Subject: Sack lifter for packing rooms

Hello,

We supply handling equipment to feed mills, seed merchants and small food packers. Their people still lift sacks of 15 to 30 kg by hand all day. We want to offer them a floor-standing swing jib with a vacuum tube lifter that one person works. We expect to sell 60 a year.

The sacks are paper or woven plastic, about 600 × 380 × 190 mm when full. They come off pallets, sometimes off the floor, and go onto benches 900 mm high. The rated load is 30 kg, proved at 1.25 times that. It must work from 0.7 m to 1.65 m from the jib's pivot and lift at 0.5 m/s or more. A steady push of 50 N should move the load anywhere, yet the jib mustn't wander when it is let go. Empty or loaded, the lifter should hover at a height the user can set.

Ceilings are 3.3 m. The column may take 500 × 500 mm of concrete floor, and the whole set should stay under 250 kg. Most units stand near a wall and sweep a half circle; on open floor we want 240°. The fitter must be able to choose on site where the swing ends. The rooms are dry but dusty, so the electrics need IP54. The supply is a 400 V three-phase, 16 A socket to IEC 60309, and the motor may take 3 kW.

If the power fails with a sack in the air, the sack must stay gripped and sink no faster than 0.5 m/s. Other sacks need other gripping feet. Those, and worn seals, must change without tools.

We have a general fabrication and machine shop with welding and coating. Foundries, moulders, forges, spring makers, platers, printing bureaus and the usual stockists are all within reach.

Regards

---

**What the tube has to pull**

The head, the foot and half the tube come to about 12 kg. At the rated load the tube lifts 42 kg × 9.81 = 412 N; at proof load it lifts 49.5 kg, or 486 N.

A chain hoist with a suction pad would need two drives and a cable to the head, and small hoists are slow. In a vacuum tube, one vacuum both grips the sack and shortens the tube, so a blower is the only motor.

A side-channel blower with its relief valve at 440 mbar should leave about 400 mbar in the tube after filter and hose. At 400 mbar a 120 mm bore gives 452 N, which fails the proof load. A 130 mm bore gives 0.04 MPa × 13,273 mm² = 531 N, so I take 130.

**Fitting the stroke under the ceiling**

Raised, the bellows is 704 mm long. With the rail's underside at 2,545 mm, the raised seal is 1,190 mm above the floor and a 190 mm sack clears 1,000 mm. Fully extended, the seal comes down to 130 mm, low enough for a sack lying on the floor. The truss goes above the rail, where it takes no stroke, and the highest bolt head is at 2,956 mm.

**An arm that stays level**

The rail is bought enclosed track, 48 × 44 × 3, which keeps dust off the wheels. Alone, as a 1.8 m cantilever, it would sag 36 mm under 486 N and slope 3% at the end, and the trolley would run outward. A top chord, a diagonal and a post of 40 × 40 × 2.5 tube hold it up; the slope that remains under load has still to be worked out.

The column is 150 × 150 × 6 hollow section. The proof load at 2.035 m from its centre makes 989 N m, which tilts the column about 1 mm per metre, or 2 mm at the trolley. A 100 × 5 section would tilt four times as much.

With the jib's own weight the base carries about 1.3 kN m. Four M16 resin anchors on a 380 mm square carry it; with the arm along a diagonal, one anchor takes 1.3 kN m / 0.537 m = 2.4 kN. That must be checked against the resin maker's rating for the buyer's concrete.

**Swinging past the column**

With a flat face toward the pivot, the arm would swing about 247° at the same clearance, only 7° over the 240° wanted. I turn the column so that a corner faces the pivot. The arm then swings 135° each way, until it lies parallel to a face with 28 mm between them.

A through shaft would need both welded brackets in line. Instead, two self-aligning 25 × 62 × 17 bearings run on stub pins, 414 mm apart. The lower one carries the weight; the upper slides in its seat and takes up the welding error. Each sees about 1.2 kN m / 0.414 m = 2.9 kN at proof load, to be confirmed against the supplier's rating.

The lower housing is also a 100 mm brake drum. A lined band, drawn by a rubber spring, gives an estimated 16 N m of adjustable drag. That is 23 N at 0.7 m from the pivot.

Rubber buffers end the swing. With one of them fixed, the swing would never be under 270° − 70° = 200°, too wide for a half circle along a wall. So both clamp to the rim of the stop plate, and each can be set through 70°. A 200 N push at 1.855 m makes 371 N m. Each one's inner M10 bolt, drawn to 60 N m, clamps with about 30 kN, and 30 kN × 2 faces × 0.15 × 0.105 m = 945 N m.

**Trolleys, swivel and hose**

The load trolley has four nylon wheels on sealed bearings. The swivel hangs from it on a spherical bearing that tilts 18°, so that a sideways pull doesn't pry the trolley in the track. Below that, a sealed 50 × 72 × 12 bearing lets the tube turn without end.

The 38 mm bore hose hangs in loops from a second trolley and from the root of the rail. At the blower's full 140 m³/h the air in it runs at 34 m/s. The filter stands 880 mm to the column's right and the blower 1,750 mm, behind the usual setting of the right stop.

**Lifting, hovering and letting go**

Letting air into the head lowers the load. The front valve is a disc on a 40 mm seat, held shut by a spring that the dial loads from 12.7 to 51 N. Over 1,257 mm² that is 100 to 405 mbar. Sacks of 15 to 30 kg hover at 200 to 310 mbar, so the whole range is covered. A sprung balancing plate throttles the open foot and keeps up the vacuum that carries the empty head.

The back valve is a coned plug in a 58 mm bore, worked by a lever under the right handle. Vacuum and spring hold it with 82 + 19 = 101 N. At the start the crank's lever arm is 6.8 mm and the finger's is 51 mm, so it takes about 14 N. Opened wide, it should leave about 75 N of grip, so that the foot lifts off the sack; that is to be tested. In the air that drops even a 15 kg sack, 147 N, so a thumb catch must bar it.

**When the blower stops**

A non-return disc closes the hose. The front valve also has to shut, although the tube is still under vacuum, so a diaphragm behind its disc feels the hose through a small pilot tube.

Only a 3 mm and a 2 mm hole stay open, 10.2 mm² together. For a tight 25 kg sack at 273 mbar they pass about 1.2 litres of room air a second, which swells to 1.6; over 133 cm² the sack sinks at about 0.12 m/s.

**The foot**

An oval of 356 × 230 mm suits the sack's flat top. The area inside the seal is 51,900 mm², so at 310 mbar it grips with 1.6 kN, over five times the sack's weight. The sack bears on a slotted mesh. The sponge seal pushes into a channel and pulls out by hand. A DN50 cam-and-groove coupling releases the foot with two levers.

**Making sixty a year**

This number doesn't justify press tools or moulds for our own pieces:

- Most steel plates are laser-cut S235, and the column and truss are sawn S355 section.
- Sheet boxes are bent DC01.
- The head is turned and milled from 6061-T6, with its valves on bolted flanges so that each can be machined and serviced alone.
- Air-side steel pieces are stainless.
- Valve discs are acetal, turned from rod.

Bearings, track, lift tube, blower, filter, coupler and switchgear are bought.

**Wiring, assembly and service**

No wire goes to the head. The starter on the column has a contactor, an overload relay, a start button and a latching stop. The motor's cables follow the hose.

The column is welded, coated and anchored first. The jib, with its bearings and pins already fitted, slides in between the brackets. The trolleys enter from the tip. Swivel, tube, head and foot are then hung in turn, and last come the blower, the hose and the hover settings.

**Check against the brief**

- 30 kg, and 37.5 kg proof: for a tight sack the pull is enough at 30 kg by calculation, 531 N against 412. Against the proof load's 486 N it has only 9% in hand, on an estimated vacuum, so that isn't shown. The tube must measure at least 366 mbar, or get a wider bore. Sacks that leak, and the slew bearings' rating, are to be tested.
- Floor and 900 mm bench: met, 130 mm for a sack top at 190 mm, and 1,000 mm over the bench's 900.
- Pallets: open. The raised seal reaches sack tops up to 1,190 mm; the buyer has to say how high the pallets are stacked, and higher ones need a taller column and, if it grows by more than 60 mm, a longer tube to reach sacks on the floor.
- Working radius: met, 0.56 to 1.855 m for 0.7 to 1.65 m.
- 0.5 m/s: to be tested. It needs 24 m³/h of thinned air.
- 50 N push and no wandering: to be tested, with the brake's drag.
- Hover: loaded range met by calculation, 100 to 405 mbar for 200 to 310; how well it keeps a set height, and the empty hover, are to be tested.
- Ceiling and floor space: met, 2,956 mm under 3,300 and 450 mm square within 500.
- Swing: the stops allow it, but the layout doesn't yet. As drawn, the right stop keeps the arm off the filter and blower, which leaves 200°; a place for them and their hose clear of the sweep has to be drawn. On open floor both stops slide back for 270°. Beside a wall each slides in by 45°, which leaves 270° − 2 × 45° = 180°.
- 250 kg: estimated at 225 to 240 kg, to be weighed.
- Supply: met, 3 kW as allowed and 6.5 A of the socket's 16.
- IP54: to be tested; the plug and the blower motor, listed without a rating, must be ordered to it.
- Tool-free foot and seal: met, by two cam levers and a push-in seal. The feet for other sacks aren't in the model yet.
- Power failure: missed for light sacks. I estimate a 0.3 m/s peak at 25 to 30 kg, but 0.6 to 0.9 m/s briefly at 15 kg. A porous sack also sinks faster, by its own leak. A vent valve at the filter, held shut by the supply behind the contactor so that the stop button opens it too, must flood the hose at once so the front valve shuts sooner; 15 kg trials must size it. Sacks still too porous need a smaller foot.

Two more trade-offs are mine. The brake's rod also anchors the band. The band's two tails pull on it 101 mm from the pivot, so the drag loads it sideways with 16 N m / 0.101 m = 158 N, and each swing bends it to and fro. A stop at the rod's nut wouldn't cure that. The band itself must be held away from the rod, by a lug at its back against a fixed stop, before the rod cracks and frees the jib. How the lug is fixed, and how the band still comes off to be relined, has to be worked out. And for a sack on the floor the handles are only 445 mm up, so the user has to stoop. Floor work needs fold-up grips and lever, at a height to be tried.

**Quick drops and low handles**

The model below still lacks the vent valve, thumb catch, band anchor, fold-up grips and a place for the filter and blower clear of the sweep; all five hold up its release. The feet for other sacks are also still to be drawn.

design.py (build123d, millimetres) builds the pieces and their assembly, and ends with product, the parts list, where each made piece names the folder of its shop programs. Its other words: bodies: what moves as one, the first standing still; joins: how the copies of a body hold; joints: a tree, each at 0 in the pose drawn; stops: copies that meet at the end of a range; couples: gears, screws, belts and cables; followers: pushed along until they touch; springs: their two ends; cables: drawn only; order: each copy with the way it comes from, and how far; show: about six seconds of the product at work; stands: false if it is held, hung or bolted down; mounted: what a wall, door or bench holds; slings: cloth or cord fast to two bodies; bends: pressed aside as the other moves; yearly: how many are made in a year; spec: the ratings, loads, sizes and flows of such a product; drives: what moves each axis; tools: tool points with their payload; tolerances: datums, sizes and fits that matter, by piece. Part 1 of 5:

FILE: design.py
"""Swing jib crane with a vacuum tube lifter for sacks: column, trussed jib, trolleys, swivel, lift tube, valve head, foot, starter and blower."""
import math
from functools import cache

from build123d import *


def sin(degrees):
    return math.sin(math.radians(degrees))


def cos(degrees):
    return math.cos(math.radians(degrees))


def tan(degrees):
    return math.tan(math.radians(degrees))


def ring_of(radius, count, first=0):
    """Evenly spaced points on a circle."""
    return [(radius * cos(first + k * 360 / count), radius * sin(first + k * 360 / count)) for k in range(count)]


def corners(x, y):
    return [(x, y), (-x, y), (-x, -y), (x, -y)]


# Threads and fits
PITCH = {4: 0.7, 5: 0.8, 6: 1, 8: 1.25, 10: 1.5, 12: 1.75, 16: 2}
CORE = {4: 3.3, 5: 4.2, 6: 5, 8: 6.8, 10: 8.5, 12: 10.2, 16: 14}
CLEAR = {4: 4.5, 5: 5.5, 6: 6.6, 8: 9, 10: 11, 12: 13.5, 16: 17.5}
G2, G2_PITCH, G14, G14_PITCH, G14_CORE = 59.61, 2.309, 13.16, 1.337, 11.8  # ISO 228 pipe threads G2 and G1/4
WASHER_8 = (16, 8.4, 1.6)  # ISO 7089
RUN, TIGHT, LEAD_IN = 0.06, 0.03, 0.5  # play of a running fit; interference of a press fit; chamfer of seats
EDGE_BREAK = 0.2  # brushed onto the cut edges of pieces that are too large for the tumbler

# Column, turned on its base so that a corner faces the pivot
BASE, BASE_T, ANCHOR_AT, ANCHOR_HOLE, ANCHOR_H = 450, 15, 190, 18, 42
COLUMN, COLUMN_TURN, COLUMN_TOP, COLUMN_R = 150, -45, 2925, 16
COLUMN_WALL, DRAIN = 6, 20
COLUMN_L = COLUMN_TOP - BASE_T
GUSSET_H, GUSSET_FOOT, GUSSET_T, GUSSET_TOE = 620, 160, 10, 12
PLATE_T, PIVOT_OUT, CAP_SQUARE, CAP_NOSE = 15, 180, 200, 48
BRACKET_TOP, BRACKET_NOSE, BRACKET_W, BRACKET_R, BRACKET_GRIP = 2488, 74, 116, 16, 70
BRACKET_Z = BRACKET_TOP - PLATE_T

# Slew: two self-aligning bearings on stub pins, in housings that are screwed to the welded jib
SLEW, JIB_HEADING, AHEAD = 270, 189, 270
SLEW_BEARING = (25, 62, 17)  # BE25
PIN_D, PIN_L, PIN_FLANGE, PIN_LAND, PIN_BOLT, PIN_HOLE = SLEW_BEARING[0] + 0.01, 19.5, (70, 2), (32, 3), 16, 16.5  # the bolts are drawn to 120 N m
PIN_WASHER_D, PIN_WASHER_T = 50, 6
END_PLATE_T, END_PLATE_HOLE = 10, 60
HOUSING_PILOT, HOUSING_BORE, HOUSING_SCREWS, HOUSING_GRIP, HOUSING_CBORE = (END_PLATE_HOLE - 0.3, 2), 54, corners(29, 29), 14, 11
BLOCK_H, BLOCK_SEAT, BLOCK_SEAT_D = 24, 20, SLEW_BEARING[1] + 0.01  # the upper bearing slides in its seat, and takes up 2 either way between the welded brackets

# Jib; r runs from the pivot toward the tip
JIB_L, RAIL_Z, RAIL_W, RAIL_H = 1990, 2545, 48, 44
RAIL_WALL, RAIL_SLOT, TIP_CAP = 3, 15, 5
RAIL_TOP = RAIL_Z + RAIL_H
UPRIGHT, UPRIGHT_WALL, UPRIGHT_R, JIB_TOP = 80, 4, 8, 2920
UPRIGHT_Z = RAIL_Z + END_PLATE_T
UPRIGHT_L = JIB_TOP - BLOCK_H - END_PLATE_T - UPRIGHT_Z
ROOT = UPRIGHT / 2
TRUSS, TRUSS_WALL, TRUSS_R, TOE, VENT = 40, 2.5, 5, 2, 6
CHORD_Z, CHORD_SLOPE, DIAGONAL_Z, DIAGONAL_SLOPE, POST_AT = 2872, 10, 2768, 15, 805
POST_L = CHORD_Z - (POST_AT - ROOT) * tan(CHORD_SLOPE) - TRUSS / 2 / cos(CHORD_SLOPE) - RAIL_TOP

# Stop plate: round the pivot, on four spacers over the lower bracket
STOP_PLATE_Z, STOP_PLATE_T, STOP_PLATE_R = 2516, 10, 125
STOP_PLATE_HOLE, STOP_PLATE_GAP = 106, 2  # round the brake drum, and to the column
STOP_PLATE_TOP = STOP_PLATE_Z + STOP_PLATE_T
STACK, STACK_SPACER_D, STACK_SPACER_WALL, STACK_SPACER_L = (42, 56), 18, 3, STOP_PLATE_Z - BRACKET_TOP
REAR_STACK, FRONT_STACK = corners(*STACK)[:2], corners(*STACK)[2:]

# Slew stops. Both are clamped to the rim of the stop plate, and are set on site to keep the lifter off a wall;
# slid right back, as the left one is drawn, they leave the jib its whole swing, from one face of the column to the other
LEFT_STOP, RIGHT_STOP, RIGHT_STOP_SET = AHEAD - SLEW / 2, AHEAD + SLEW / 2, 335
STOP_AT, STOP_L, STOP_T, STOP_R, STOP_BOLTS, STOP_FOOT, STOP_H = 128, 76, 8, 12, 46, 18, 60
STOP_BUFFER, STOP_THREAD, STOP_STUD = (40, 20), 10, 7
STOP_FACE, STOP_BUFFER_Z, STOP_END = RAIL_W / 2 + STOP_BUFFER[1], STOP_H - STOP_BUFFER[0] / 2, STOP_AT + STOP_L / 2
STOP_RUNS = [STOP_FOOT + STOP_FACE - STOP_R, (90, STOP_R), STOP_H - STOP_R - STOP_T]
STOP_RADII = (STOP_AT - STOP_BOLTS / 2, STOP_AT + STOP_BOLTS / 2)
JAW_FROM, JAW_T, JAW_R, JAW_WEDGE, PACKER_PLAY = 82, 5, 7.5, (58, 25), 0.3  # the wedge's depth at its root and at its tip

# Band brake, between the lower bracket and the stop plate; x runs from the pivot along the anchor arm, straight ahead
BRAKE_Z = BRACKET_TOP + STACK_SPACER_L / 2
DRUM_D, DRUM_H, DRUM_GRIP, DRUM_SEAT_D = 100, RAIL_Z - BRACKET_TOP - PIN_LAND[1], 39, SLEW_BEARING[1] - 0.01
BAND_W, BAND_T, LINING_T, BAND_BEND, BAND_NOSE, BAND_TAB, SADDLE_T = 20, 0.8, 3, 4, 76, 13, 5
TENSION_THREAD, TENSION_ROD, TENSION_FROM, TENSION_NUT_H, TENSION_WASHER = 10, 80, 60, 8.4, (25, 10.5, 4)  # the rod also anchors the band against the drag
TENSION_HOLE = CLEAR[TENSION_THREAD]
BAND_R = DRUM_D / 2 + LINING_T
ARM_T, ARM_R, ARM_W, ARM_ROOT, ARM_SHOULDER, ARM_TAB, ARM_TAB_H = 5, 7.5, 40, 40, 72, 96, 41
ARM_HOLES = [(-y, x) for x, y in FRONT_STACK]
BRAKE_SPRING, BRAKE_SQUEEZE = (22, 22), 4.4  # about 470 N on the band, and 16 N m of drag

# Track stops and trolleys
END_BOLT_AT, END_BOLT_Z = 1935, 2570
END_SLEEVE, END_SLEEVE_L, END_SPACER_D, END_SPACER_WALL, END_SPACER_L = 20, 40, 12, 1.5, RAIL_W - 2 * RAIL_WALL
STOP_BLOCK, STOP_BLOCK_FROM, STOP_BLOCK_L, STOP_BLOCK_THREAD, TRACK_BUFFER, BUFFER_STUD, BUFFER_THREAD = 30, 185, 94, 19, (20, 15), 10, 12
HANGER_AT, HANGER_T, HANGER_DROP, HANGER_FOOT, HANGER_CROWN, HANGER_BOLTS = 235, 3, 18, 26, 24, 70
HANGER_LEG = HANGER_DROP - 3 * HANGER_T
HANGER_RUNS = [HANGER_FOOT, (-90, HANGER_T), HANGER_LEG, (90, HANGER_T), HANGER_CROWN, (90, HANGER_T), HANGER_LEG, (-90, HANGER_T), HANGER_FOOT]
HANGER_L = 2 * HANGER_FOOT + HANGER_CROWN + 6 * HANGER_T
TROLLEY_AT, HOSE_TROLLEY_AT = 1690, 875
TROLLEY_L, HOSE_TROLLEY_L, TROLLEY_TOP, TROLLEY_KEEL, TROLLEY_T, AXLE_IN = 140, 181, 17, -26, 10, 30
PAD_D, PAD_L, PAD_IN, PAD_Y = 8, RAIL_SLOT - 0.7, 9, -18.5
WHEEL_D, WHEEL_W, WHEEL_IN, WHEEL_BEARING, AXLE_D = 37, 10.5, 7, (8, 22, 7), 12
CLIP_GROOVE = (7.6, 0.9)  # DIN 471
AXLE_SEAT, WHEEL_SEAT, WHEEL_BARB, WHEEL_LIP = AXLE_D + 0.04, WHEEL_BEARING[1] - 0.08, WHEEL_BEARING[1] - 0.6, 1
AXLE_Z = RAIL_Z + RAIL_WALL + WHEEL_D / 2
CLIP_AT = WHEEL_IN + WHEEL_BEARING[2] + 0.1
AXLE_END = CLIP_AT + 3
TONGUE_W, HANG_Z, TONGUE_END = 56, 2482, 2464
HANG_BOLT, HANG_RING, HANG_BALL, HANG_TILT = 10, (22, 7), (18, 12), 18  # spherical bearing GE10-FO: bore, ring, ball, tilt
HANG_SEAT, HANG_HOLE, HANG_SPACER_D = HANG_RING[0] - TIGHT, HANG_BOLT + 0.2, 14
HANG_THROAT, HANG_DEPTH, HANG_GROOVE, HANG_CLIP = 19.5, (TROLLEY_T + HANG_RING[1]) / 2, (22.7, 0.6), (19.4, 0.46)  # its shoulder and retaining ring
HOSE_TONGUE_W, HOSE_TONGUE_END, LUG_W, SHACKLE_Z, SHACKLE_DROP, SHACKLE_WIRE, LUG_HOLE = 72, 2508, 24, 2497, 70, 5, 6.2
TROLLEY_OUT = END_BOLT_AT - END_SLEEVE / 2 - TROLLEY_L / 2 - TROLLEY_AT
# the hose trolley reaches out beyond its lug, so that the swivel's cuff stays three hose diameters from the shackle
LOAD_ENDS, HOSE_ENDS = (-TROLLEY_L / 2, TROLLEY_L / 2), (-HOSE_TONGUE_W / 2, HOSE_TROLLEY_L - HOSE_TONGUE_W / 2)
HOSE_TROLLEY_IN = STOP_BLOCK_FROM + STOP_BLOCK_L + TRACK_BUFFER[1] - HOSE_ENDS[0] - HOSE_TROLLEY_AT
TROLLEY_IN = HOSE_TROLLEY_AT + HOSE_TROLLEY_IN + HOSE_ENDS[1] + TRACK_BUFFER[1] - LOAD_ENDS[0] - TROLLEY_AT

# Supply hose
HOSE_D, HOSE_BORE, HOSE_Z, HOSE_TROLLEY_Z, HOSE_FIXED_Z, STRAP_W, STRAP_T = 46, 38, 2427, 2342, 2443, 20, 1.5
HOSE_CUFF_L, HOSE_CUFF_FROM = 42, 12
PIPE_CLIP_X, PIPE_CLIP_ZS, PIPE_CLIP_H, PIPE_CLIP_STUD = -30, (1750, 1350), 40, 8  # on the back of the column
# from the lower clip the hose hangs in a bight, and rises along the wall to the filter; ties bind the motor's two cables to it
HOSE_BIGHT = [(85, 150, 1200), (160, 215, 1092), (245, 245, 1052), (330, 255, 1066), (440, 255, 1145), (515, 225, 1285), (545, 150, 1410), (555, 50, 1470), (605, -60, 1512)]
HOSE_DROP = [(880, -112, 1150), (882, -120, 900), (890, -145, 600), (935, -205, 290), (1060, -265, 125)]  # from the filter to the blower
TIE_STRAP, TIE_HEAD, TIE_TAIL, BIGHT_TIES, DROP_TIES = 5, (7, 10, 11), 12, (3, 7), (1,)  # the ties sit at these points of the two runs

# Swivel and tube cap; z runs from the top of the cap
CAP_Z, CAP_D, CAP_FLANGE, CAP_EDGE = 2314, 142, 13, 9
SWIVEL_D, SWIVEL_TOP, SWIVEL_FLAT, SWIVEL_FLAT_FROM = 60, 182, 54, 80
FORK_D, FORK_W, FORK_SLOT = 48, 40, 24
FORK_FROM, HANG_SPACER_L = TONGUE_END - CAP_Z - 4, (FORK_SLOT - HANG_BALL[1]) / 2
SWIVEL_BEARING, SWIVEL_SEAL, CIRCLIP = (50, 72, 12), (55, 68, 8), (47, 2.15)  # 6910, lip seal and DIN 471 groove
SWIVEL_SEAT, SEAL_TOP, CAP_HOLE = -14, -4, 61
CIRCLIP_Z, CAP_SEAT_D = SWIVEL_SEAT - SWIVEL_BEARING[2], SWIVEL_BEARING[1] - TIGHT
CAP_FLOOR, SWIVEL_END, SWIVEL_BORE, SWIVEL_BORE_TOP = CIRCLIP_Z - 2, CIRCLIP_Z - 7, 38, 132
PORT_D, PORT_SEAT, PORT_SOCKET, SPIGOT_L = 32, 21, HOSE_BORE + 0.2, 50
CHECK_FLANGE, CHECK_D, CHECK_BORE, CHECK_H, CHECK_FLOOR, CHECK_SEAT, CHECK_RECESS = (104, 5), 76, 66, 39, -28, 48, 1.5
CHECK_SCREWS, CHECK_PORTS, CHECK_PORT_D, CHECK_PILOT, SEAT_THREAD = ring_of(45, 4, 45), ring_of(16, 6), 13, 1.8, 13
DISC_D, DISC_T, DISC_HUB, DISC_BLEED = 54, 4, (12, 8.5), 2
GUIDE = (6, 16, 5)  # ISO 7379 shoulder screw: shoulder, its length, thread
DISC_LIFT = GUIDE[1] - CHECK_RECESS - DISC_HUB[1]

# Lift tube
TUBE_BORE, TUBE_D, CUFF_D, CUFF_L, RIBS, RIB_PITCH = 130, 143, 141, 45, 88, 8
BEAD_D, SPIGOT_BORE, CLAMP_W, CLAMP_SQUEEZE = 132, 118, 28, 0.8
BELLOWS_L = RIBS * RIB_PITCH
LIFT_UP, LIFT_DOWN = 50, 1060

# Valve head; its origin is the middle of the handlebar, and the dial faces -y
HEAD_D, HEAD_TOP, HEAD_BOTTOM, HEAD_FLAT, NECK_D, NECK_END = 128, 46, -50, 46, 86, -91
CHAMBER, FLOOR, THROAT, NECK_THREAD, NECK_RELIEF = 80, -27, 38, 22, (60.6, 6)
ADAPTOR_FLANGE, ADAPTOR_FLOOR, ADAPTOR_PILOT, ADAPTOR_BORE = 16, 8, 10, 68
ADAPTOR_SCREWS, ADAPTOR_THREAD, ADAPTOR_GROOVE = corners(47, 22), 14, (CHAMBER - 3.3, -6.5, 2.65)
HEAD_Z = CAP_Z - CAP_FLANGE - 2 * CUFF_L - BELLOWS_L - ADAPTOR_FLANGE - HEAD_TOP
HANDLE_D, HANDLE_WALL, HANDLE_END, HANDLE_CAP, HANDLE_PLUG = 20, 2.5, 270, 2.5, 10
SOCKET_D, SOCKET_AT, AIRWAY = 20.2, 47, 14
SET_SCREW_AT, SET_SCREW_FACE, SPOT_FACE, DOG, DOG_HOLE = 55, 22, 14, (4, 3), 4.2  # ISO 4028 screws from the back
HANDLE_L = HANDLE_END - SOCKET_AT

# The two air inlets; z runs outward from their flats on the head
RING, RING_R, RING_SCREW_AT, DIAL_D, DIAL_T, DIAL_HOLE, DIAL_HOLES = 88, 8, 36, 78, 8, 11, ring_of(21, 5, 270)
RING_SPIGOT, RING_PLAY, RING_BORE_DEPTH, RING_SEAL, RING_THREAD = (60, 6), 0.1, 20.5, (63.3, 2.6), 13
BUSH, SPINDLE_NECK, SPINDLE_THREAD, NECK_SHORT = (10, 14, 25), 8, 11, 0.2

# Hover valve, in front: the vacuum draws its disc in against the spring under the dial, from 100 to 400 mbar as the dial is set.
# Its diaphragm feels the hose, beyond the non-return disc, through the pilot tube. So it shuts as the blower runs down, although the load
# keeps up the vacuum in the lift tube, and 10 mm2 of jets then let a tight 25 kg sack down at 0.12 m/s
HOVER_RING_T, HOVER_RING_SCREWS, DIAL_Z = 24, corners(RING_SCREW_AT, RING_SCREW_AT), 33
HOVER_RECESS, HOVER_GALLERY, HOVER_SEAT_RECESS, HOVER_PORT_D, HOVER_BUSH_L = (56, 13), (56, 9), (40, 1.5), 10, 16
KEY_AT, *HOVER_PORTS = ring_of(14.5, 6, 90)
HOVER_DISC_D, HOVER_DISC_T, HOVER_BOSS, HOVER_LIFT, KEY_PIN, KEY_DEPTH = 44, 12, (22, 6), 2.5, (4, 20), 5
DIAL_THREAD, DIAL_TRAVEL, COLLAR, THREAD_RELIEF = 10, 6, 14, (7.8, 3)
HOVER_FLOOR, HOVER_SHUT = HOVER_RING_T - HOVER_RECESS[1], HOVER_GALLERY[1] - RING_SPIGOT[1]
HOVER_BUSH_Z, HOVER_DISC_Z = HOVER_SHUT + HOVER_SEAT_RECESS[1], HOVER_SHUT - HOVER_DISC_T
COLLAR_FROM, COLLAR_TO, HOVER_SPINDLE_END = HOVER_BUSH_Z + HOVER_BUSH_L + HOVER_LIFT, DIAL_Z - DIAL_TRAVEL, DIAL_Z + DIAL_T + DIAL_TRAVEL
HOVER_SPRING = dict(wire=1.8, outer=22, active_coils=3.5, free_length=32, fitted_length=DIAL_Z - HOVER_FLOOR)

# Pilot body, between the head and the hover ring, with the diaphragm and the pilot tube's fittings
PILOT_T, PILOT_MOUTH, PILOT_ROOM, PILOT_PORT, BYPASSES, BYPASS_D = 16, 9.3, (38, 18), (-10, 0), ring_of(25.5, 20, 9), 5
DIAPHRAGM_D, DIAPHRAGM_T, DIAPHRAGM_SQUEEZE, DIAPHRAGM_EAR = 44, 1, 0.2, 6
DIAPHRAGM_Z, DIAPHRAGM_CLAMP_T = HOVER_DISC_Z - DIAPHRAGM_T + DIAPHRAGM_SQUEEZE, -RING_SPIGOT[1] - HOVER_DISC_Z
DIAPHRAGM_SEAT, PILOT_FLOOR = (DIAPHRAGM_D + 0.5, -DIAPHRAGM_Z), PILOT_T - PILOT_ROOM[1]
PILOT_TUBE, PILOT_COIL, FITTING_D, FITTING_L, FITTING_STUD, FITTING_BORE, ELBOW_H = 6, 70, 10, 18, 4, 2.5, 9
CHECK_PILOT_PORT = (30 * cos(30), 30 * sin(30))

# Lever valve, at the back: the plug's cone meters 0 to 0.8 m/s of lowering over 13 degrees of the lever, and past 35 degrees it opens wide to let go
VALVE_Z, VALVE_RING_H, VALVE_RING_T, VALVE_RING_SCREWS = 7, 70, 16, corners(RING_SCREW_AT, 27)
VALVE_BORE, VALVE_PORTS, VALVE_PORT_D = (58, 9), ring_of(19, 6), 17
PLUG_D, PLUG_T, PLUG_CONE, PLUG_GAPS = 62, 5, 7, (0.35, 1.2)
SPINDLE_TAIL, SPINDLE_HEAD, BACK_FLAT_FROM = -58, (28, 3), VALVE_Z - VALVE_RING_H / 2 - 0.5
VALVE_BUSH_Z, SPINDLE_END = VALVE_RING_T - VALVE_BORE[1] - BUSH[2], VALVE_RING_T + PLUG_T - NECK_SHORT
VALVE_SPRING = dict(wire=1.2, outer=14, active_coils=9, free_length=57, fitted_length=VALVE_BUSH_Z - SPINDLE_TAIL - SPINDLE_HEAD[1])

# Lever, control shaft in two ball bearings, and crank with a third as its roller
LEVER_SWING, LEVER_AT, LEVER_NECK, LEVER_TOP, LEVER_T = 60, 106, 22, 18, 32
LEVER_BLOCK = (88, 147, -62, -21)  # from and to along the handle, bottom, top
PADDLE_T, PADDLE_END, PADDLE_BAR, PADDLE_PAD, KNOB_AT, PADDLE_PIN_AT = 5, 175, 16, (27, 22), (112, -33), (136, -54)
INNER_BEARING, OUTER_BEARING, ROLLER = (10, 19, 5), (8, 16, 5), (6, 13, 5)  # 6800, 688 and 686
SHAFT_D, SHAFT_TO, SHAFT_FLAT, SHAFT_FLAT_W, SHAFT_HOLE, SEAT_OVER, END_PLAY = 12, 116, 4.2, 8, 16, 0.006, 0.3
SHAFT_SEAT = SOCKET_AT - END_PLAY - INNER_BEARING[2]
HANDLE_SEAT = SHAFT_TO + OUTER_BEARING[2] + END_PLAY - SOCKET_AT
CRANK_AT, CRANK_T, CRANK_R, CRANK_HUB, CRANK_EYE, CRANK_REST = 16, 10, 20, 24, 12, 20
LEVER_PIN, PIN_SEAT = (6, 12, 5), 5  # ISO 7379 shoulder screw, and the flat of the shaft that it is drawn down on
ROLLER_SPACER_D, ROLLER_SPACER_WALL, ROLLER_SPACER_L = 8, 0.8, GUIDE[1] - ROLLER[2] - END_PLAY
SLOT_W = LEVER_PIN[0] + 0.3
SLOT_L = HANDLE_D * sin(LEVER_SWING / 2 + math.degrees(math.asin(LEVER_PIN[0] / HANDLE_D)))
SLOT_DEPTH, LEVER_BORE, KNOB_THREAD = 7, HANDLE_D + 0.3, 15
TRIM_AT, TRIM_BLOCK, TRIM_TOP, TRIM_HOLE = -102, (40, 36, 42), 20, 8
TRIM_JET = 3  # all the air that the trim valve can let in

# Balancing plate and the screw that sets the empty hover height
BALANCE_D, BALANCE_T, BALANCE_EAR, BALANCE_HOLE, BALANCE_GAP, BALANCE_LIFT = 44, 2, 6.5, 6.4, 2.5, 3.5
BALANCE_GUIDES, GUIDE_THREAD = ring_of(25, 3, 60), 10
BALANCE_SPRING = dict(wire=0.7, outer=8.2, active_coils=6, free_length=19, fitted_length=GUIDE[1] - BALANCE_T - BALANCE_GAP)
HOVER_Z, HOVER_CONE, HOVER_TIP, HOVER_STEM, HOVER_SHANK, HOVER_SEAT, HOVER_TRAVEL, HOVER_KNOB = -37.5, 15, 2, 8, 12, 44, 4, (16, 12)
DOME_R, DOME_H = 3.8, 10
HOVER_Y = (HOVER_TIP / 2 - (FLOOR + BALANCE_GAP - DOME_H + DOME_R - HOVER_Z - DOME_R / cos(HOVER_CONE))) / tan(HOVER_CONE)
HOVER_SHOULDER = HOVER_SEAT + HOVER_TRAVEL - HOVER_Y
HOVER_THREAD, HOVER_GROOVE, HOVER_HEAD = (28, HOVER_SHOULDER - 4), HOVER_SHOULDER + 3, HOVER_SHOULDER + 28
HOVER_GROOVE_D, HOVER_GROOVE_W = 9.5, 2
HOVER_MOUTH, HOVER_SPOT_FACE, HOVER_LEAD_IN = 59.5, 15, (1.8, 20)  # length and angle of the lead-in for the O-ring, ISO 3601-2

# Foot, on a DN50 cam-and-groove coupling to EN 14420-7; z runs from the top of the foot
FOOT_Z, FOOT_L, FOOT_T, RIM_H, RIM_T, SEAL_DROP = -195, 356, 3, 37, 2, 20
FOOT_W, SEAL_T, SEAL_JOINT = 230, 20, -15
SEAM = 0.2  # the welded seams of rim and seal ring and the seal's glued butt are drawn this far open
CHANNEL, SEAL_RING_T, SEAL_RING_H = 18, 1.5, 45  # the seal is pushed in between rim and seal ring
COLLAR_D, COLLAR_H, FOOT_HOLE, COLLAR_BORE, COUPLER_MOUTH = 78, 32, 70, 64, 35
CAMLOCK_D, CAMLOCK_NOSE, CAMLOCK_GROOVE, CAMLOCK_R, CAMLOCK_ROOT, CAMLOCK_BORE = 63, 77, 55, 11, 54, 48
CAMLOCK_CENTRE, GASKET, GASKET_SQUEEZE = CAMLOCK_ROOT / 2 + CAMLOCK_R, (66.7, 51, 6.4), 0.8
CAM_ARM_AT, CAM_ARM_W, CAM_HUB, CAM_LOBE, CAM_THROW, CAM_SHUT = 37, 10, 5.2, 6, 3.5, 60  # shut, the throw leans 60 degrees inward, 20 past centre
CAM_LAND = 0.3  # the lobe stands this much prouder, but for a land that lies in the groove
CAM_LOBE_AT = (-CAM_THROW * sin(CAM_SHUT), CAM_THROW * cos(CAM_SHUT))
CAM_ARM_Z = CAMLOCK_GROOVE + math.sqrt((CAMLOCK_R - CAM_LOBE) ** 2 - (CAMLOCK_CENTRE - CAM_ARM_AT - CAM_LOBE_AT[0]) ** 2) - CAM_LOBE_AT[1]
MESH_T, MESH_SLOT, MESH_PITCH, BOSS_THREAD = 2.5, 8, 20, 12
MESH_ROWS, MESH_SCREWS = [(-70, 9, 20), (0, 15, 56), (70, 9, 20)], [(x, y) for x in (-100, 0, 100) for y in (-45, 45)]  # place, count and length of the slots
FOOT_STRAIGHT = FOOT_L - FOOT_W
SEAL_H = RIM_H + SEAL_DROP
SEAL_INSET, SEAL_RING_INSET = RIM_T - 1.5, RIM_T + CHANNEL
MESH_INSET = SEAL_INSET + SEAL_T


def oval_runs(inset, t, joint=0):
    """A strip laid round the foot, that far in from its edge, from a joint near the middle of one side."""
    turn, half = (180, FOOT_W / 2 - inset - t), (FOOT_STRAIGHT - SEAM) / 2
    return [half - joint, turn, FOOT_STRAIGHT, turn, half + joint]


RIM_STRIP = ((-SEAM / 2, (FOOT_W - RIM_T) / 2), 180, oval_runs(0, RIM_T), RIM_T)
SEAL_RING_STRIP = ((-SEAM / 2, (FOOT_W - SEAL_RING_T) / 2 - SEAL_RING_INSET), 180, oval_runs(SEAL_RING_INSET, SEAL_RING_T), SEAL_RING_T)
SEAL_STRIP = ((SEAL_JOINT + SEAM / 2, SEAL_INSET + (SEAL_T - FOOT_W) / 2), 0, oval_runs(SEAL_INSET, SEAL_T, SEAL_JOINT), SEAL_T)

# Starter; x runs across it, y up the column, z out from the column
BOX_Z, BOX_W, BOX_H, BOX_D, BOX_END, BOX_SLOPE, BOX_T = 1450, 116, 318, 100, 60, 35, 1.5
LID_LAP, LID_SCREW_Z, LID_SCREW_X, CLINCH_HOLE = 22, 48, 36, 5.4
LID_W, LID_CHEEK = BOX_W + 2 * BOX_T + 0.6, 14
LID_GASKET, LID_GAP = (10, 3), 2  # the tray's rim presses it from 3 to 2
BOX_FRONT = BOX_H / 2 - (BOX_D - BOX_END) / tan(BOX_SLOPE)
BOX_SCREWS, BOX_LUG = corners(46, BOX_H / 2 + 11), 16
BUTTON_HOLE, START_AT, STOP_BUTTON_AT = 22.5, 46, 0  # IEC 60947-5-1 holes
GLAND_D, GLAND_HOLE, GLAND_Z, GLANDS, CABLE_D = 16, 16.3, 22, (-36, 0, 36), 10
ISOLATOR_AT, ISOLATOR_HOLE = (112, 32), (60, 26)
DIN_RAIL_AT, STUD_HOLE, STUDS = -52, 4, [(-30, -52), (30, -52), (-40, -108)]
LID_STUD, FUSE, FUSE_AT = (-30, -70), (10.2, 79, 53), 28
CLEAT_AT, BOND_AT, BOND_D = (-38, -335), (-40, 196), 5

# Blower set; x runs along its shaft
BLOWER_AT, MOUNT, MOUNT_STUD = (1750, -215), (40, 25), 14  # along the wall, behind the right stop's setting
SKID, SKID_L, SKID_ANCHORS, SKID_ANCHOR_H = (50, 15), 300, (-130, 130), 30
BLOWER_BOLTS, BLOWER_GAUGE = (-180, -20), 290
SKID_MIDDLE = sum(BLOWER_BOLTS) / 2
BLOWER_AXIS, BLOWER_PORT, BLOWER_FACE, BLOWER_STAGES = 185, (62, 55), -290, (65, 175)
TEE_END, TEE_MALE = 58, 61
TEE_AT = BLOWER_FACE - TEE_MALE

# Filter, on a stand that brings its inlet level with the hose
FILTER_AT, FILTER_D, FILTER_H, FILTER_SIDE, FILTER_BOSS, ELEMENT_BORE = (880, -110, 1430), 176, 170, 100, 24, 64
FILTER_INLET = (-FILTER_D / 2 - 26, 0, FILTER_SIDE)
STAND_OFF, STAND_FOOT, STAND_FOOT_T, STAND_ANCHORS = 80, 160, BASE_T, corners(60, 60)
SHELF_T, SHELF_NOSE, SHELF_HOLE, SHELF_LAND = 5, 45, 60.5, 8
STAND_L = FILTER_AT[2] - FILTER_BOSS - SHELF_T - STAND_FOOT_T

# Turned outlines: (diameter, z), then a chamfer, then a radius
ON_BASE, HANGING = (Align.CENTER, Align.CENTER, Align.MIN), (Align.CENTER, Align.CENTER, Align.MAX)


def spacer_outline(d, bore, length):
    return [(bore, 0, LEAD_IN), (d, 0, LEAD_IN), (d, length, LEAD_IN), (bore, length, LEAD_IN)]


def groove(d, root, z, width):
    """A square groove in a diameter, going up."""
    return [(d, z), (root, z), (root, z + width), (d, z + width)]


PIN_OUTLINE = [(PIN_BOLT, 0), (PIN_FLANGE[0], 0, 0.3), (*PIN_FLANGE, 0.3), (PIN_LAND[0], PIN_FLANGE[1]), PIN_LAND, (PIN_D, PIN_LAND[1]), (PIN_D, PIN_L, LEAD_IN), (PIN_BOLT, PIN_L)]
HANG_SPACER_OUTLINE = spacer_outline(HANG_SPACER_D, HANG_HOLE, HANG_SPACER_L)
DRUM_OUTLINE = [(DRUM_SEAT_D, -DRUM_H, LEAD_IN), (DRUM_D, -DRUM_H, 1), (DRUM_D, 0, LEAD_IN), (HOUSING_PILOT[0], 0), (*HOUSING_PILOT, LEAD_IN), (HOUSING_BORE, HOUSING_PILOT[1]),
                (HOUSING_BORE, SLEW_BEARING[2] - DRUM_H), (DRUM_SEAT_D, SLEW_BEARING[2] - DRUM_H)]
AXLE_HALF = [(AXLE_SEAT, WHEEL_IN, LEAD_IN), (WHEEL_BEARING[0], WHEEL_IN), *groove(WHEEL_BEARING[0], CLIP_GROOVE[0], CLIP_AT, CLIP_GROOVE[1]),
             (WHEEL_BEARING[0], AXLE_END, LEAD_IN), (0, AXLE_END)]
AXLE_OUTLINE = [(d, -z, *edge) for d, z, *edge in AXLE_HALF[::-1]] + AXLE_HALF
PAD_OUTLINE = [(0, -PAD_L / 2), (PAD_D + 0.08, -PAD_L / 2, LEAD_IN), (PAD_D + 0.08, PAD_L / 2, LEAD_IN), (0, PAD_L / 2)]
WHEEL_OUTLINE = [(WHEEL_BARB, -WHEEL_LIP, LEAD_IN), (WHEEL_D, -WHEEL_LIP, LEAD_IN), (WHEEL_D, WHEEL_W, LEAD_IN), (18, WHEEL_W),
                 (18, WHEEL_BEARING[2]), (WHEEL_SEAT, WHEEL_BEARING[2]), (WHEEL_SEAT, 0), (WHEEL_BARB, 0)]
SWIVEL_OUTLINE = [(0, SWIVEL_BORE_TOP), (SWIVEL_BORE, SWIVEL_BORE_TOP), (SWIVEL_BORE, SWIVEL_END, 1), (SWIVEL_BEARING[0], SWIVEL_END, 1),
                  *groove(SWIVEL_BEARING[0], CIRCLIP[0], CIRCLIP_Z - CIRCLIP[1], CIRCLIP[1]), (SWIVEL_BEARING[0], SWIVEL_SEAT),
                  (SWIVEL_SEAL[0], SWIVEL_SEAT, 1), (SWIVEL_SEAL[0], 2), (SWIVEL_D, 2, LEAD_IN), (SWIVEL_D, FORK_FROM, 2), (FORK_D, FORK_FROM),
                  (FORK_D, SWIVEL_TOP, 3), (0, SWIVEL_TOP)]
SPIGOT_OUTLINE = [(PORT_D, 0), (HOSE_BORE, 0, LEAD_IN), (HOSE_BORE, SPIGOT_L - 10), (HOSE_BORE + 1.5, SPIGOT_L - 7), (HOSE_BORE + 1.5, SPIGOT_L - 5),
                  (HOSE_BORE - 2, SPIGOT_L), (PORT_D, SPIGOT_L, LEAD_IN)]


def beaded_spigot(root, way):
    """The spigot that a cuff of the lift tube is clamped on, from its root to its mouth."""
    end = root + way * CUFF_L
    return [(TUBE_BORE, root), (TUBE_BORE, end - way * 8), (BEAD_D, end - way * 5), (BEAD_D, end - way * 3), (TUBE_BORE - 2, end), (SPIGOT_BORE, end, 1)]


CAP_OUTLINE = [(CAP_D, -CAP_FLANGE), *beaded_spigot(-CAP_FLANGE, -1), (SPIGOT_BORE, CAP_FLOOR), (CAP_SEAT_D, CAP_FLOOR, LEAD_IN), (CAP_SEAT_D, SWIVEL_SEAT),
               (SWIVEL_SEAL[1], SWIVEL_SEAT, LEAD_IN), (SWIVEL_SEAL[1], SEAL_TOP), (CAP_HOLE, SEAL_TOP), (CAP_HOLE, 0, LEAD_IN), (CAP_D, 0, 0, CAP_EDGE)]
CHECK_OUTLINE = [(0, -CHECK_H), (CHECK_D, -CHECK_H, 1), (CHECK_D, -CHECK_FLANGE[1]), (CHECK_FLANGE[0], -CHECK_FLANGE[1], LEAD_IN), (CHECK_FLANGE[0], 0),
                 (CAP_SEAT_D - RUN, 0), (CAP_SEAT_D - RUN, CHECK_PILOT, LEAD_IN), (CHECK_BORE, CHECK_PILOT), (CHECK_BORE, CHECK_FLOOR),
                 (CHECK_SEAT, CHECK_FLOOR), (CHECK_SEAT, CHECK_FLOOR - CHECK_RECESS), (0, CHECK_FLOOR - CHECK_RECESS)]
DISC_OUTLINE = [(GUIDE[0] + 0.2, 0), (DISC_D, 0), (DISC_D, DISC_T, 1), (DISC_HUB[0], DISC_T), (*DISC_HUB, LEAD_IN), (GUIDE[0] + 0.2, DISC_HUB[1])]
HEAD_OUTLINE = [(G2, NECK_END), (NECK_D, NECK_END, 1.5), (NECK_D, HEAD_BOTTOM), (HEAD_D, HEAD_BOTTOM, 10), (HEAD_D, HEAD_TOP), (CHAMBER, HEAD_TOP, 1),
                (CHAMBER, FLOOR), (THROAT, FLOOR), (THROAT, NECK_END + NECK_THREAD + NECK_RELIEF[1]),
                *groove(G2, NECK_RELIEF[0], NECK_END + NECK_THREAD, NECK_RELIEF[1])[2::-1]]
ADAPTOR_OUTLINE = [(ADAPTOR_BORE, -ADAPTOR_PILOT, 1), (CHAMBER - RUN, -ADAPTOR_PILOT, 1), *groove(CHAMBER - RUN, *ADAPTOR_GROOVE), (CHAMBER - RUN, 0),
                   (CAP_D, 0, 4), (CAP_D, ADAPTOR_FLANGE), *beaded_spigot(ADAPTOR_FLANGE, 1), (SPIGOT_BORE, ADAPTOR_FLOOR), (ADAPTOR_BORE, ADAPTOR_FLOOR, 1)]
PLUG_OUTLINE = [(SPINDLE_NECK, -PLUG_CONE, LEAD_IN), (VALVE_BORE[0] - 2 * PLUG_GAPS[1], -PLUG_CONE), (VALVE_BORE[0] - 2 * PLUG_GAPS[0], 0), (PLUG_D, 0), (PLUG_D, PLUG_T, LEAD_IN),
                (SPINDLE_NECK, PLUG_T)]
SPINDLE_OUTLINE = [(0, SPINDLE_TAIL), (SPINDLE_HEAD[0], SPINDLE_TAIL, 0.3), (SPINDLE_HEAD[0], SPINDLE_TAIL + SPINDLE_HEAD[1]), (BUSH[0] - RUN, SPINDLE_TAIL + SPINDLE_HEAD[1]),
                   (BUSH[0] - RUN, VALVE_RING_T - PLUG_CONE, 0.3), (SPINDLE_NECK - RUN, VALVE_RING_T - PLUG_CONE), (SPINDLE_NECK - RUN, SPINDLE_END, 0.3), (0, SPINDLE_END)]
DIAL_OUTLINE = [(DIAL_THREAD, 0), (DIAL_D, 0, LEAD_IN), (DIAL_D, DIAL_T, 2.5), (DIAL_THREAD, DIAL_T)]
HOVER_DISC_OUTLINE = [(SPINDLE_NECK, 0), (HOVER_BOSS[0], 0, 1), HOVER_BOSS, (HOVER_DISC_D, HOVER_BOSS[1], LEAD_IN), (HOVER_DISC_D, HOVER_DISC_T), (SPINDLE_NECK, HOVER_DISC_T, 0.3)]
HOVER_SPINDLE_OUTLINE = [(0, DIAPHRAGM_Z), (SPINDLE_NECK - RUN, DIAPHRAGM_Z, 0.3), (SPINDLE_NECK - RUN, HOVER_SHUT),
                         (BUSH[0] - RUN, HOVER_SHUT, 0.3), (BUSH[0] - RUN, COLLAR_FROM), (COLLAR, COLLAR_FROM), (COLLAR, COLLAR_TO),
                         *groove(DIAL_THREAD, THREAD_RELIEF[0], COLLAR_TO, THREAD_RELIEF[1])[1:], (DIAL_THREAD, HOVER_SPINDLE_END, 1), (0, HOVER_SPINDLE_END)]
SHAFT_OUTLINE = [(0, CRANK_AT), (INNER_BEARING[0] - RUN, CRANK_AT, LEAD_IN), (INNER_BEARING[0] - RUN, SHAFT_SEAT - 1), (INNER_BEARING[0] + SEAT_OVER, SHAFT_SEAT),
                 (INNER_BEARING[0] + SEAT_OVER, SHAFT_SEAT + INNER_BEARING[2]), (SHAFT_D, SHAFT_SEAT + INNER_BEARING[2]), (SHAFT_D, SHAFT_TO, 1), (OUTER_BEARING[0] + SEAT_OVER, SHAFT_TO),
                 (OUTER_BEARING[0] + SEAT_OVER, SHAFT_TO + OUTER_BEARING[2], LEAD_IN), (0, SHAFT_TO + OUTER_BEARING[2])]
RIGHT_HANDLE_OUTLINE = [(OUTER_BEARING[1], 0, 0.3), (HANDLE_D, 0, 0.3), (HANDLE_D, HANDLE_L), (HANDLE_D - 2 * HANDLE_WALL, HANDLE_L), (HANDLE_D - 2 * HANDLE_WALL, HANDLE_SEAT + 2),
                        (OUTER_BEARING[1] - 0.5, HANDLE_SEAT + 2), (OUTER_BEARING[1] - 0.5, HANDLE_SEAT), (OUTER_BEARING[1], HANDLE_SEAT)]
END_CAP_OUTLINE = [(0, -HANDLE_PLUG), (HANDLE_D - 2 * HANDLE_WALL - 0.3, -HANDLE_PLUG, 1), (HANDLE_D - 2 * HANDLE_WALL - 0.3, 0), (HANDLE_D, 0), (HANDLE_D, HANDLE_CAP, 1), (0, HANDLE_CAP)]
HOVER_OUTLINE = [(0, 0), (HOVER_TIP, 0), (HOVER_STEM, (HOVER_STEM - HOVER_TIP) / 2 / tan(HOVER_CONE)), (HOVER_STEM, HOVER_THREAD[0] - 1), (10, HOVER_THREAD[0]),
                 (10, HOVER_THREAD[1]), (HOVER_STEM, HOVER_THREAD[1]), (HOVER_STEM, HOVER_SHOULDER), (HOVER_SHANK - RUN, HOVER_SHOULDER, LEAD_IN),
                 *groove(HOVER_SHANK - RUN, HOVER_GROOVE_D, HOVER_GROOVE, HOVER_GROOVE_W), (HOVER_SHANK - RUN, HOVER_HEAD), (HOVER_KNOB[0], HOVER_HEAD, LEAD_IN),
                 (HOVER_KNOB[0], HOVER_HEAD + HOVER_KNOB[1], 1), (0, HOVER_HEAD + HOVER_KNOB[1])]
FOOT_NECK_OUTLINE = [(COLLAR_BORE, -FOOT_T, LEAD_IN), (FOOT_HOLE - 0.3, -FOOT_T, LEAD_IN), (FOOT_HOLE - 0.3, 0), (COLLAR_D, 0), (COLLAR_D, COLLAR_H, 1.5),
                     (CAMLOCK_D, COLLAR_H), (CAMLOCK_D, CAMLOCK_NOSE, 1.5), (CAMLOCK_BORE, CAMLOCK_NOSE, LEAD_IN), (CAMLOCK_BORE, COLLAR_H), (COLLAR_BORE, COLLAR_H - 12)]


# Sketches and features that many pieces share
def outline(points, plane=Plane.XY):
    """A polygon through (x, y), each corner with a chamfer or a radius if one follows."""
    with BuildSketch(plane) as sketch:
        Polygon(*[p[:2] for p in points], align=None)
        for x, y, *edge in points:
            if any(edge):
                corner = sketch.vertices().sort_by_distance((x, y, 0))[0]
                chamfer(corner, edge[0]) if edge[0] else fillet(corner, edge[1])
    return sketch.sketch


def half_section(points):
    """The half section of a turned piece about z."""
    return outline([(d / 2, *rest) for d, *rest in points], Plane.XZ)


def wrap(circles, plane=Plane.XY):
    """The outline of a band drawn tight round circles (x, y, radius), given anticlockwise."""
    normals = []
    for (x0, y0, r0), (x1, y1, r1) in zip(circles, circles[1:] + circles[:1]):
        normals.append(math.degrees(math.atan2(y1 - y0, x1 - x0) - math.acos((r0 - r1) / math.hypot(x1 - x0, y1 - y0))))
    with BuildSketch(plane) as sketch:
        with BuildLine():
            for k, (x, y, r) in enumerate(circles):
                a, (x1, y1, r1) = normals[k], circles[(k + 1) % len(circles)]
                CenterArc((x, y), r, normals[k - 1], (a - normals[k - 1]) % 360)
                Line((x + r * cos(a), y + r * sin(a)), (x1 + r1 * cos(a), y1 + r1 * sin(a)))
        make_face()
    return sketch.sketch


def strip(start, heading, runs, t, plane=Plane.XY):
    """The section of a bent strip from a point on its middle line: straight runs, and bends (angle to the left, inner radius)."""
    at, side = Vector(*start), Vector(-sin(heading), cos(heading))
    with BuildSketch(plane) as sketch:
        with BuildLine():
            Line(at - side * t / 2, at + side * t / 2)
            for run in runs:
                faces = [at - side * t / 2, at + side * t / 2]
                if isinstance(run, tuple):
                    centre = at + side * math.copysign(run[1] + t / 2, run[0])
                    for p in faces:
                        ThreePointArc(*[centre + (p - centre).rotate(Axis.Z, run[0] * share) for share in (0, 0.5, 1)])
                    at, side = centre + (at - centre).rotate(Axis.Z, run[0]), side.rotate(Axis.Z, run[0])
                else:
                    step = side.rotate(Axis.Z, -90) * run
                    for p in faces:
                        Line(p, p + step)
                    at += step
            Line(at - side * t / 2, at + side * t / 2)
        make_face()
    return sketch.sketch


def hollow_section(size, wall, radius, plane=Plane.XY):
    with BuildSketch(plane) as sketch:
        RectangleRounded(size, size, radius)
        RectangleRounded(size - 2 * wall, size - 2 * wall, radius - wall, mode=Mode.SUBTRACT)
    return sketch.sketch


def seat(point, way):
    """The place of a screw, or the mouth of a hole, whose axis points outward along way."""
    return Location(Plane(point, z_dir=way))


def drilled(d, depth):
    """A hole down from each current location."""
    Cylinder(d / 2, depth, align=HANGING, mode=Mode.SUBTRACT)


def tapped(size, depth):
    """A blind thread, drilled three pitches deeper."""
    drilled(size, depth)
    drilled(CORE[size], depth + 3 * PITCH[size])


def turned(points):
    with BuildPart() as piece:
        revolve(half_section(points), Axis.Z)
    return piece.part


def plate(sketch, t):
    with BuildPart() as piece:
        extrude(sketch, t, dir=(0, 0, 1))
    return piece.part


def brushed_plate(sketch, t):
    """With the edges of both faces broken."""
    with BuildPart() as piece:
        extrude(sketch, t, dir=(0, 0, 1))
        chamfer(piece.faces().filter_by(Axis.Z).edges(), EDGE_BREAK)
    return piece.part


# Column
def base_plate_sketch():
    with BuildSketch() as sketch:
        RectangleRounded(BASE, BASE, 8)
        with Locations(*corners(ANCHOR_AT, ANCHOR_AT)):
            Circle(ANCHOR_HOLE / 2, mode=Mode.SUBTRACT)
        Circle(DRAIN / 2, mode=Mode.SUBTRACT)
    return sketch.sketch


@cache
def make_base_plate():
    return brushed_plate(base_plate_sketch(), BASE_T)


COLUMN_TAPS = [((x, -COLUMN / 2, BOX_Z - BASE_T + y), (0, -1, 0)) for x, y in (*BOX_SCREWS, CLEAT_AT, BOND_AT)]
COLUMN_TAPS += [((PIPE_CLIP_X, COLUMN / 2, z - BASE_T), (0, 1, 0)) for z in PIPE_CLIP_ZS]


@cache
def make_column():
    with BuildPart() as column:
        extrude(hollow_section(COLUMN, COLUMN_WALL, COLUMN_R), COLUMN_L)
        with Locations(*[seat(*tap) for tap in COLUMN_TAPS]):
            drilled(6, COLUMN_WALL)
    return column.part


def gusset_sketch():
    return outline([(0, 0, GUSSET_T), (GUSSET_FOOT, 0), (GUSSET_FOOT, GUSSET_TOE), (GUSSET_TOE / 2, GUSSET_H), (0, GUSSET_H)])


@cache
def make_gusset():
    return brushed_plate(gusset_sketch(), GUSSET_T)


def cap_plate_sketch():
    reach = (CAP_SQUARE / 2 - 12) / cos(COLUMN_TURN)
    with BuildSketch() as sketch:
        add(wrap([(0, 0, CAP_NOSE), (reach, PIVOT_OUT, 12), (0, PIVOT_OUT + reach, 12), (-reach, PIVOT_OUT, 12)]))
        Circle(PIN_HOLE / 2, mode=Mode.SUBTRACT)
    return sketch.sketch


@cache
def make_cap_plate():
    return brushed_plate(cap_plate_sketch(), PLATE_T)

def column_corner(gap, grip):
    """The vee round the front corner of the column, that far off its faces and that far along them, from right to left."""
    vee, reach = PIVOT_OUT - (COLUMN / 2 + gap) / cos(45), grip * cos(45)
    return [(reach, vee + reach), (0, vee, 0, COLUMN_R - 4 + gap), (-reach, vee + reach)]


def lower_bracket_sketch():
    """Its vee grips the two front faces of the column."""
    vee = column_corner(0, BRACKET_GRIP)
    right = [(BRACKET_W / 2, -BRACKET_NOSE, 0, BRACKET_R), (BRACKET_W / 2, sum(vee[0]) - BRACKET_W / 2)]
    with BuildSketch() as sketch:
        add(outline([*right, *vee, *[(-x, *rest) for x, *rest in right[::-1]]]))
        Circle(PIN_HOLE / 2, mode=Mode.SUBTRACT)
    return sketch.sketch


@cache
def make_lower_bracket():
    with BuildPart() as bracket:
        extrude(lower_bracket_sketch(), PLATE_T, dir=(0, 0, 1))
        with Locations(*[(x, y, PLATE_T) for x, y in REAR_STACK]):
            drilled(10, PLATE_T)
        with Locations(*[(x, y, PLATE_T) for x, y in FRONT_STACK]):
            drilled(CLEAR[10], PLATE_T)
    return bracket.part


# Slew
@cache
def make_pivot_pin():
    """Bolted to a bracket by its flange, which also shields the bearing."""
    return turned(PIN_OUTLINE)


@cache
def make_pin_washer():
    return make_tube(PIN_WASHER_D, CLEAR[PIN_BOLT], PIN_WASHER_T)


def end_plate_sketch():
    with BuildSketch() as sketch:
        RectangleRounded(UPRIGHT, UPRIGHT, UPRIGHT_R)
        Circle(END_PLATE_HOLE / 2, mode=Mode.SUBTRACT)
    return sketch.sketch


@cache
def make_end_plate():
    """Closes an end of the upright, and takes the pilot and the screws of a bearing's housing."""
    with BuildPart() as end:
        extrude(end_plate_sketch(), END_PLATE_T, dir=(0, 0, 1))
        with Locations(*[(x, y, END_PLATE_T) for x, y in HOUSING_SCREWS]):
            drilled(6, END_PLATE_T)
    return end.part


@cache
def make_upper_bearing_block():
    """Stands on the upper end plate at z = 0, with its seat opening upward."""
    with BuildPart() as block:
        with BuildSketch():
            RectangleRounded(UPRIGHT, UPRIGHT, UPRIGHT_R)
        extrude(amount=BLOCK_H)
        Cylinder(HOUSING_PILOT[0] / 2, HOUSING_PILOT[1], align=HANGING)
        chamfer(block.faces().sort_by(Axis.Z)[0].edges(), LEAD_IN)
        with Locations((0, 0, BLOCK_H)):
            drilled(HOUSING_BORE, BLOCK_H + HOUSING_PILOT[1])
            drilled(BLOCK_SEAT_D, BLOCK_SEAT)
        chamfer(block.faces().sort_by(Axis.Z)[-1].inner_wires()[0].edges(), LEAD_IN)
        with Locations(*[(x, y, BLOCK_H) for x, y in HOUSING_SCREWS]):
            drilled(CLEAR[6], BLOCK_H)
            drilled(HOUSING_CBORE, BLOCK_H - HOUSING_GRIP)
    return block.part


def stop_plate_sketch():
    """The inner bolt of each stop runs in a slot, whose ends limit its setting."""
    short = math.degrees((CLEAR[10] - 10) / 2 / STOP_RADII[0])
    with BuildSketch() as sketch:
        Circle(STOP_PLATE_R)
        add(outline(column_corner(STOP_PLATE_GAP, 2 * COLUMN)[::-1]), mode=Mode.SUBTRACT)
        fillet(sketch.vertices().sort_by(Axis.Y)[-2:], 4)
        Circle(STOP_PLATE_HOLE / 2, mode=Mode.SUBTRACT)
        with Locations(*REAR_STACK, *FRONT_STACK):
            Circle(CLEAR[10] / 2, mode=Mode.SUBTRACT)
        for start in (RIGHT_STOP_SET, LEFT_STOP):
            with BuildLine(mode=Mode.PRIVATE) as way:
                CenterArc((0, 0), STOP_RADII[0], start + short, RIGHT_STOP - RIGHT_STOP_SET - 2 * short)
            SlotArc(way.wire(), CLEAR[10], mode=Mode.SUBTRACT)
    return sketch.sketch


@cache
def make_stop_plate():
    return brushed_plate(stop_plate_sketch(), STOP_PLATE_T)


@cache
def make_stack_spacer():
    return make_tube(STACK_SPACER_D, STACK_SPACER_D - 2 * STACK_SPACER_WALL, STACK_SPACER_L)


def stop_packer_sketch():
    """x runs from the pivot."""
    with BuildSketch() as sketch:
        add(outline([(STOP_RADII[0], -STOP_FOOT), (STOP_END, -STOP_FOOT, 0, 2), (STOP_END, STOP_FOOT, 0, 2), (STOP_RADII[0], STOP_FOOT)]))
        Circle(STOP_PLATE_R + PACKER_PLAY, mode=Mode.SUBTRACT)
        with Locations((STOP_RADII[1], 0)):
            Circle(CLEAR[10] / 2, mode=Mode.SUBTRACT)
    return sketch.sketch


@cache
def make_stop_packer():
    """Lies between stop bracket and jaw, outside the stop plate; its hollow end rides on the rim and keeps the stop square."""
    return plate(stop_packer_sketch(), STOP_PLATE_T)


JAW_BASE = [(JAW_FROM, -STOP_FOOT), (STOP_END, -STOP_FOOT), (STOP_END, STOP_FOOT, 0, 5), (JAW_FROM, STOP_FOOT, 0, 5)]


@cache
def make_stop_jaw():
    """Grips the stop plate from below, at z = 0; a wedge is bent down along its front. x runs from the pivot."""
    with BuildPart() as jaw:
        extrude(outline(JAW_BASE), JAW_T, dir=(0, 0, -1))
        extrude(strip((-STOP_FOOT, -JAW_T / 2), 180, [(90, JAW_R)], JAW_T, Plane.YZ.offset(JAW_FROM)), STOP_END - JAW_FROM, dir=(1, 0, 0))
        wedge = [(JAW_FROM, -JAW_T - JAW_R), (JAW_FROM, -JAW_WEDGE[0], 0, 4), (STOP_END, -JAW_WEDGE[1], 0, 4), (STOP_END, -JAW_T - JAW_R)]
        extrude(outline(wedge, Plane.XZ.offset(STOP_FOOT + JAW_R)), JAW_T, dir=(0, -1, 0))
        with Locations(*[(r, 0) for r in STOP_RADII]):
            drilled(CLEAR[10], JAW_T)
    return jaw.part


@cache
def make_left_stop_jaw():
    """From the same blank, bent the other way."""
    with BuildPart() as jaw:
        add(make_stop_jaw().mirror(Plane.XZ))
    return jaw.part


@cache
def make_stop_bracket():
    """Its foot lies on z = 0; the rail stops over the bolts, along x."""
    with BuildPart() as bracket:
        extrude(strip((-STOP_FOOT, STOP_T / 2), 0, STOP_RUNS, STOP_T, Plane.YZ), STOP_L / 2, both=True)
        with Locations((-STOP_BOLTS / 2, 0, STOP_T), (STOP_BOLTS / 2, 0, STOP_T)):
            drilled(CLEAR[10], STOP_T)
        with Locations(seat((0, STOP_FACE, STOP_BUFFER_Z), (0, -1, 0))):
            drilled(STOP_THREAD, STOP_T)
    return bracket.part


# Brake
@cache
def make_brake_drum():
    """Also houses the lower bearing, whose shoulder carries the jib."""
    with BuildPart() as drum:
        revolve(half_section(DRUM_OUTLINE), Axis.Z)
        with Locations(*[seat((x, y, -DRUM_H), (0, 0, -1)) for x, y in HOUSING_SCREWS]):
            drilled(CLEAR[6], DRUM_H)
            drilled(HOUSING_CBORE, DRUM_H - DRUM_GRIP)
    return drum.part


def band_tail(nose):
    """Length of a tail of the band, and the angle from the arm at which it leaves the drum."""
    x, drop = nose - BAND_BEND, BAND_R - BAND_BEND
    span = math.hypot(x, BAND_TAB)
    return math.sqrt(span**2 - drop**2), math.degrees(math.atan2(BAND_TAB, x) + math.acos(drop / span))


(INNER_TAIL, INNER_LEAVES), (OUTER_TAIL, OUTER_LEAVES) = band_tail(BAND_NOSE), band_tail(BAND_NOSE + BAND_T + 0.05)
BAND_LAP = BAND_TAB - 2
BAND_WRAP = 360 - INNER_LEAVES - OUTER_LEAVES
BAND_RUNS = [BAND_LAP + BAND_TAB, (INNER_LEAVES, BAND_BEND), INNER_TAIL, (BAND_WRAP, BAND_R), OUTER_TAIL, (OUTER_LEAVES, BAND_BEND), BAND_LAP + BAND_TAB]


@cache
def make_brake_band():
    """A loop round the drum, its ends lapped on the tension rod; with the rod drawn out, it springs off the drum to be relined."""
    with BuildPart() as band:
        extrude(strip((BAND_NOSE + BAND_T / 2, -BAND_LAP), 90, BAND_RUNS, BAND_T), BAND_W / 2, both=True)
        with Locations(seat((BAND_NOSE, 0, 0), (-1, 0, 0))):
            drilled(TENSION_HOLE, 3 * BAND_T)
    return band.part


def band_saddle_sketch():
    with BuildSketch() as sketch:
        RectangleRounded(2 * BAND_TAB, TENSION_HOLE + 2 * SADDLE_T, 1)
        Circle(TENSION_HOLE / 2, mode=Mode.SUBTRACT)
    return sketch.sketch


@cache
def make_band_saddle():
    """Under the inner nut of the tension rod, it carries the band right out to its bends."""
    return plate(band_saddle_sketch(), SADDLE_T)


@cache
def make_brake_lining():
    with BuildPart() as lining:
        extrude(strip(((BAND_R - LINING_T / 2) * cos(INNER_LEAVES), (BAND_R - LINING_T / 2) * sin(INNER_LEAVES)), INNER_LEAVES + 90,
                      [(BAND_WRAP, DRUM_D / 2)], LINING_T), BAND_W / 2, both=True)
    return lining.part


@cache
def make_brake_rubber():
    """As the tension nut squeezes it, but for the last millimetre."""
    return make_tube(BRAKE_SPRING[0], TENSION_THREAD + 0.5, BRAKE_SPRING[1] - BRAKE_SQUEEZE + 1)


ARM_SIDE = [(ARM_ROOT, BRACKET_W / 2, 0, 10), (ARM_SHOULDER, BRACKET_W / 2, 0, 10), (ARM_SHOULDER, ARM_W / 2, 0, 8), (ARM_TAB - ARM_R, ARM_W / 2)]
ARM_BASE = [(x, -y, *edge) for x, y, *edge in ARM_SIDE] + ARM_SIDE[::-1]


@cache
def make_brake_arm():
    """Held under the lower bracket at z = 0 by the two front bolts of the stack, with a tab up for the tension rod."""
    with BuildPart() as arm:
        extrude(outline(ARM_BASE), ARM_T, dir=(0, 0, -1))
        extrude(strip((ARM_TAB - ARM_R, -ARM_T / 2), 0, [(90, ARM_R), ARM_TAB_H - ARM_R], ARM_T, Plane.XZ), ARM_W / 2, both=True)
        with Locations(*ARM_HOLES):
            drilled(CLEAR[10], ARM_T)
        with Locations(seat((ARM_TAB, 0, BRAKE_Z - BRACKET_Z), (-1, 0, 0))):
            drilled(TENSION_HOLE, ARM_T)
    return arm.part


# Jib
UPRIGHT_VENTS = [(ROOT, 0, z - UPRIGHT_Z) for z in (CHORD_Z, DIAGONAL_Z)]


@cache
def make_upright():
    with BuildPart() as upright:
        extrude(hollow_section(UPRIGHT, UPRIGHT_WALL, UPRIGHT_R), UPRIGHT_L)
        with Locations(*[seat(at, (1, 0, 0)) for at in UPRIGHT_VENTS]):
            drilled(VENT, UPRIGHT_WALL)
    return upright.part
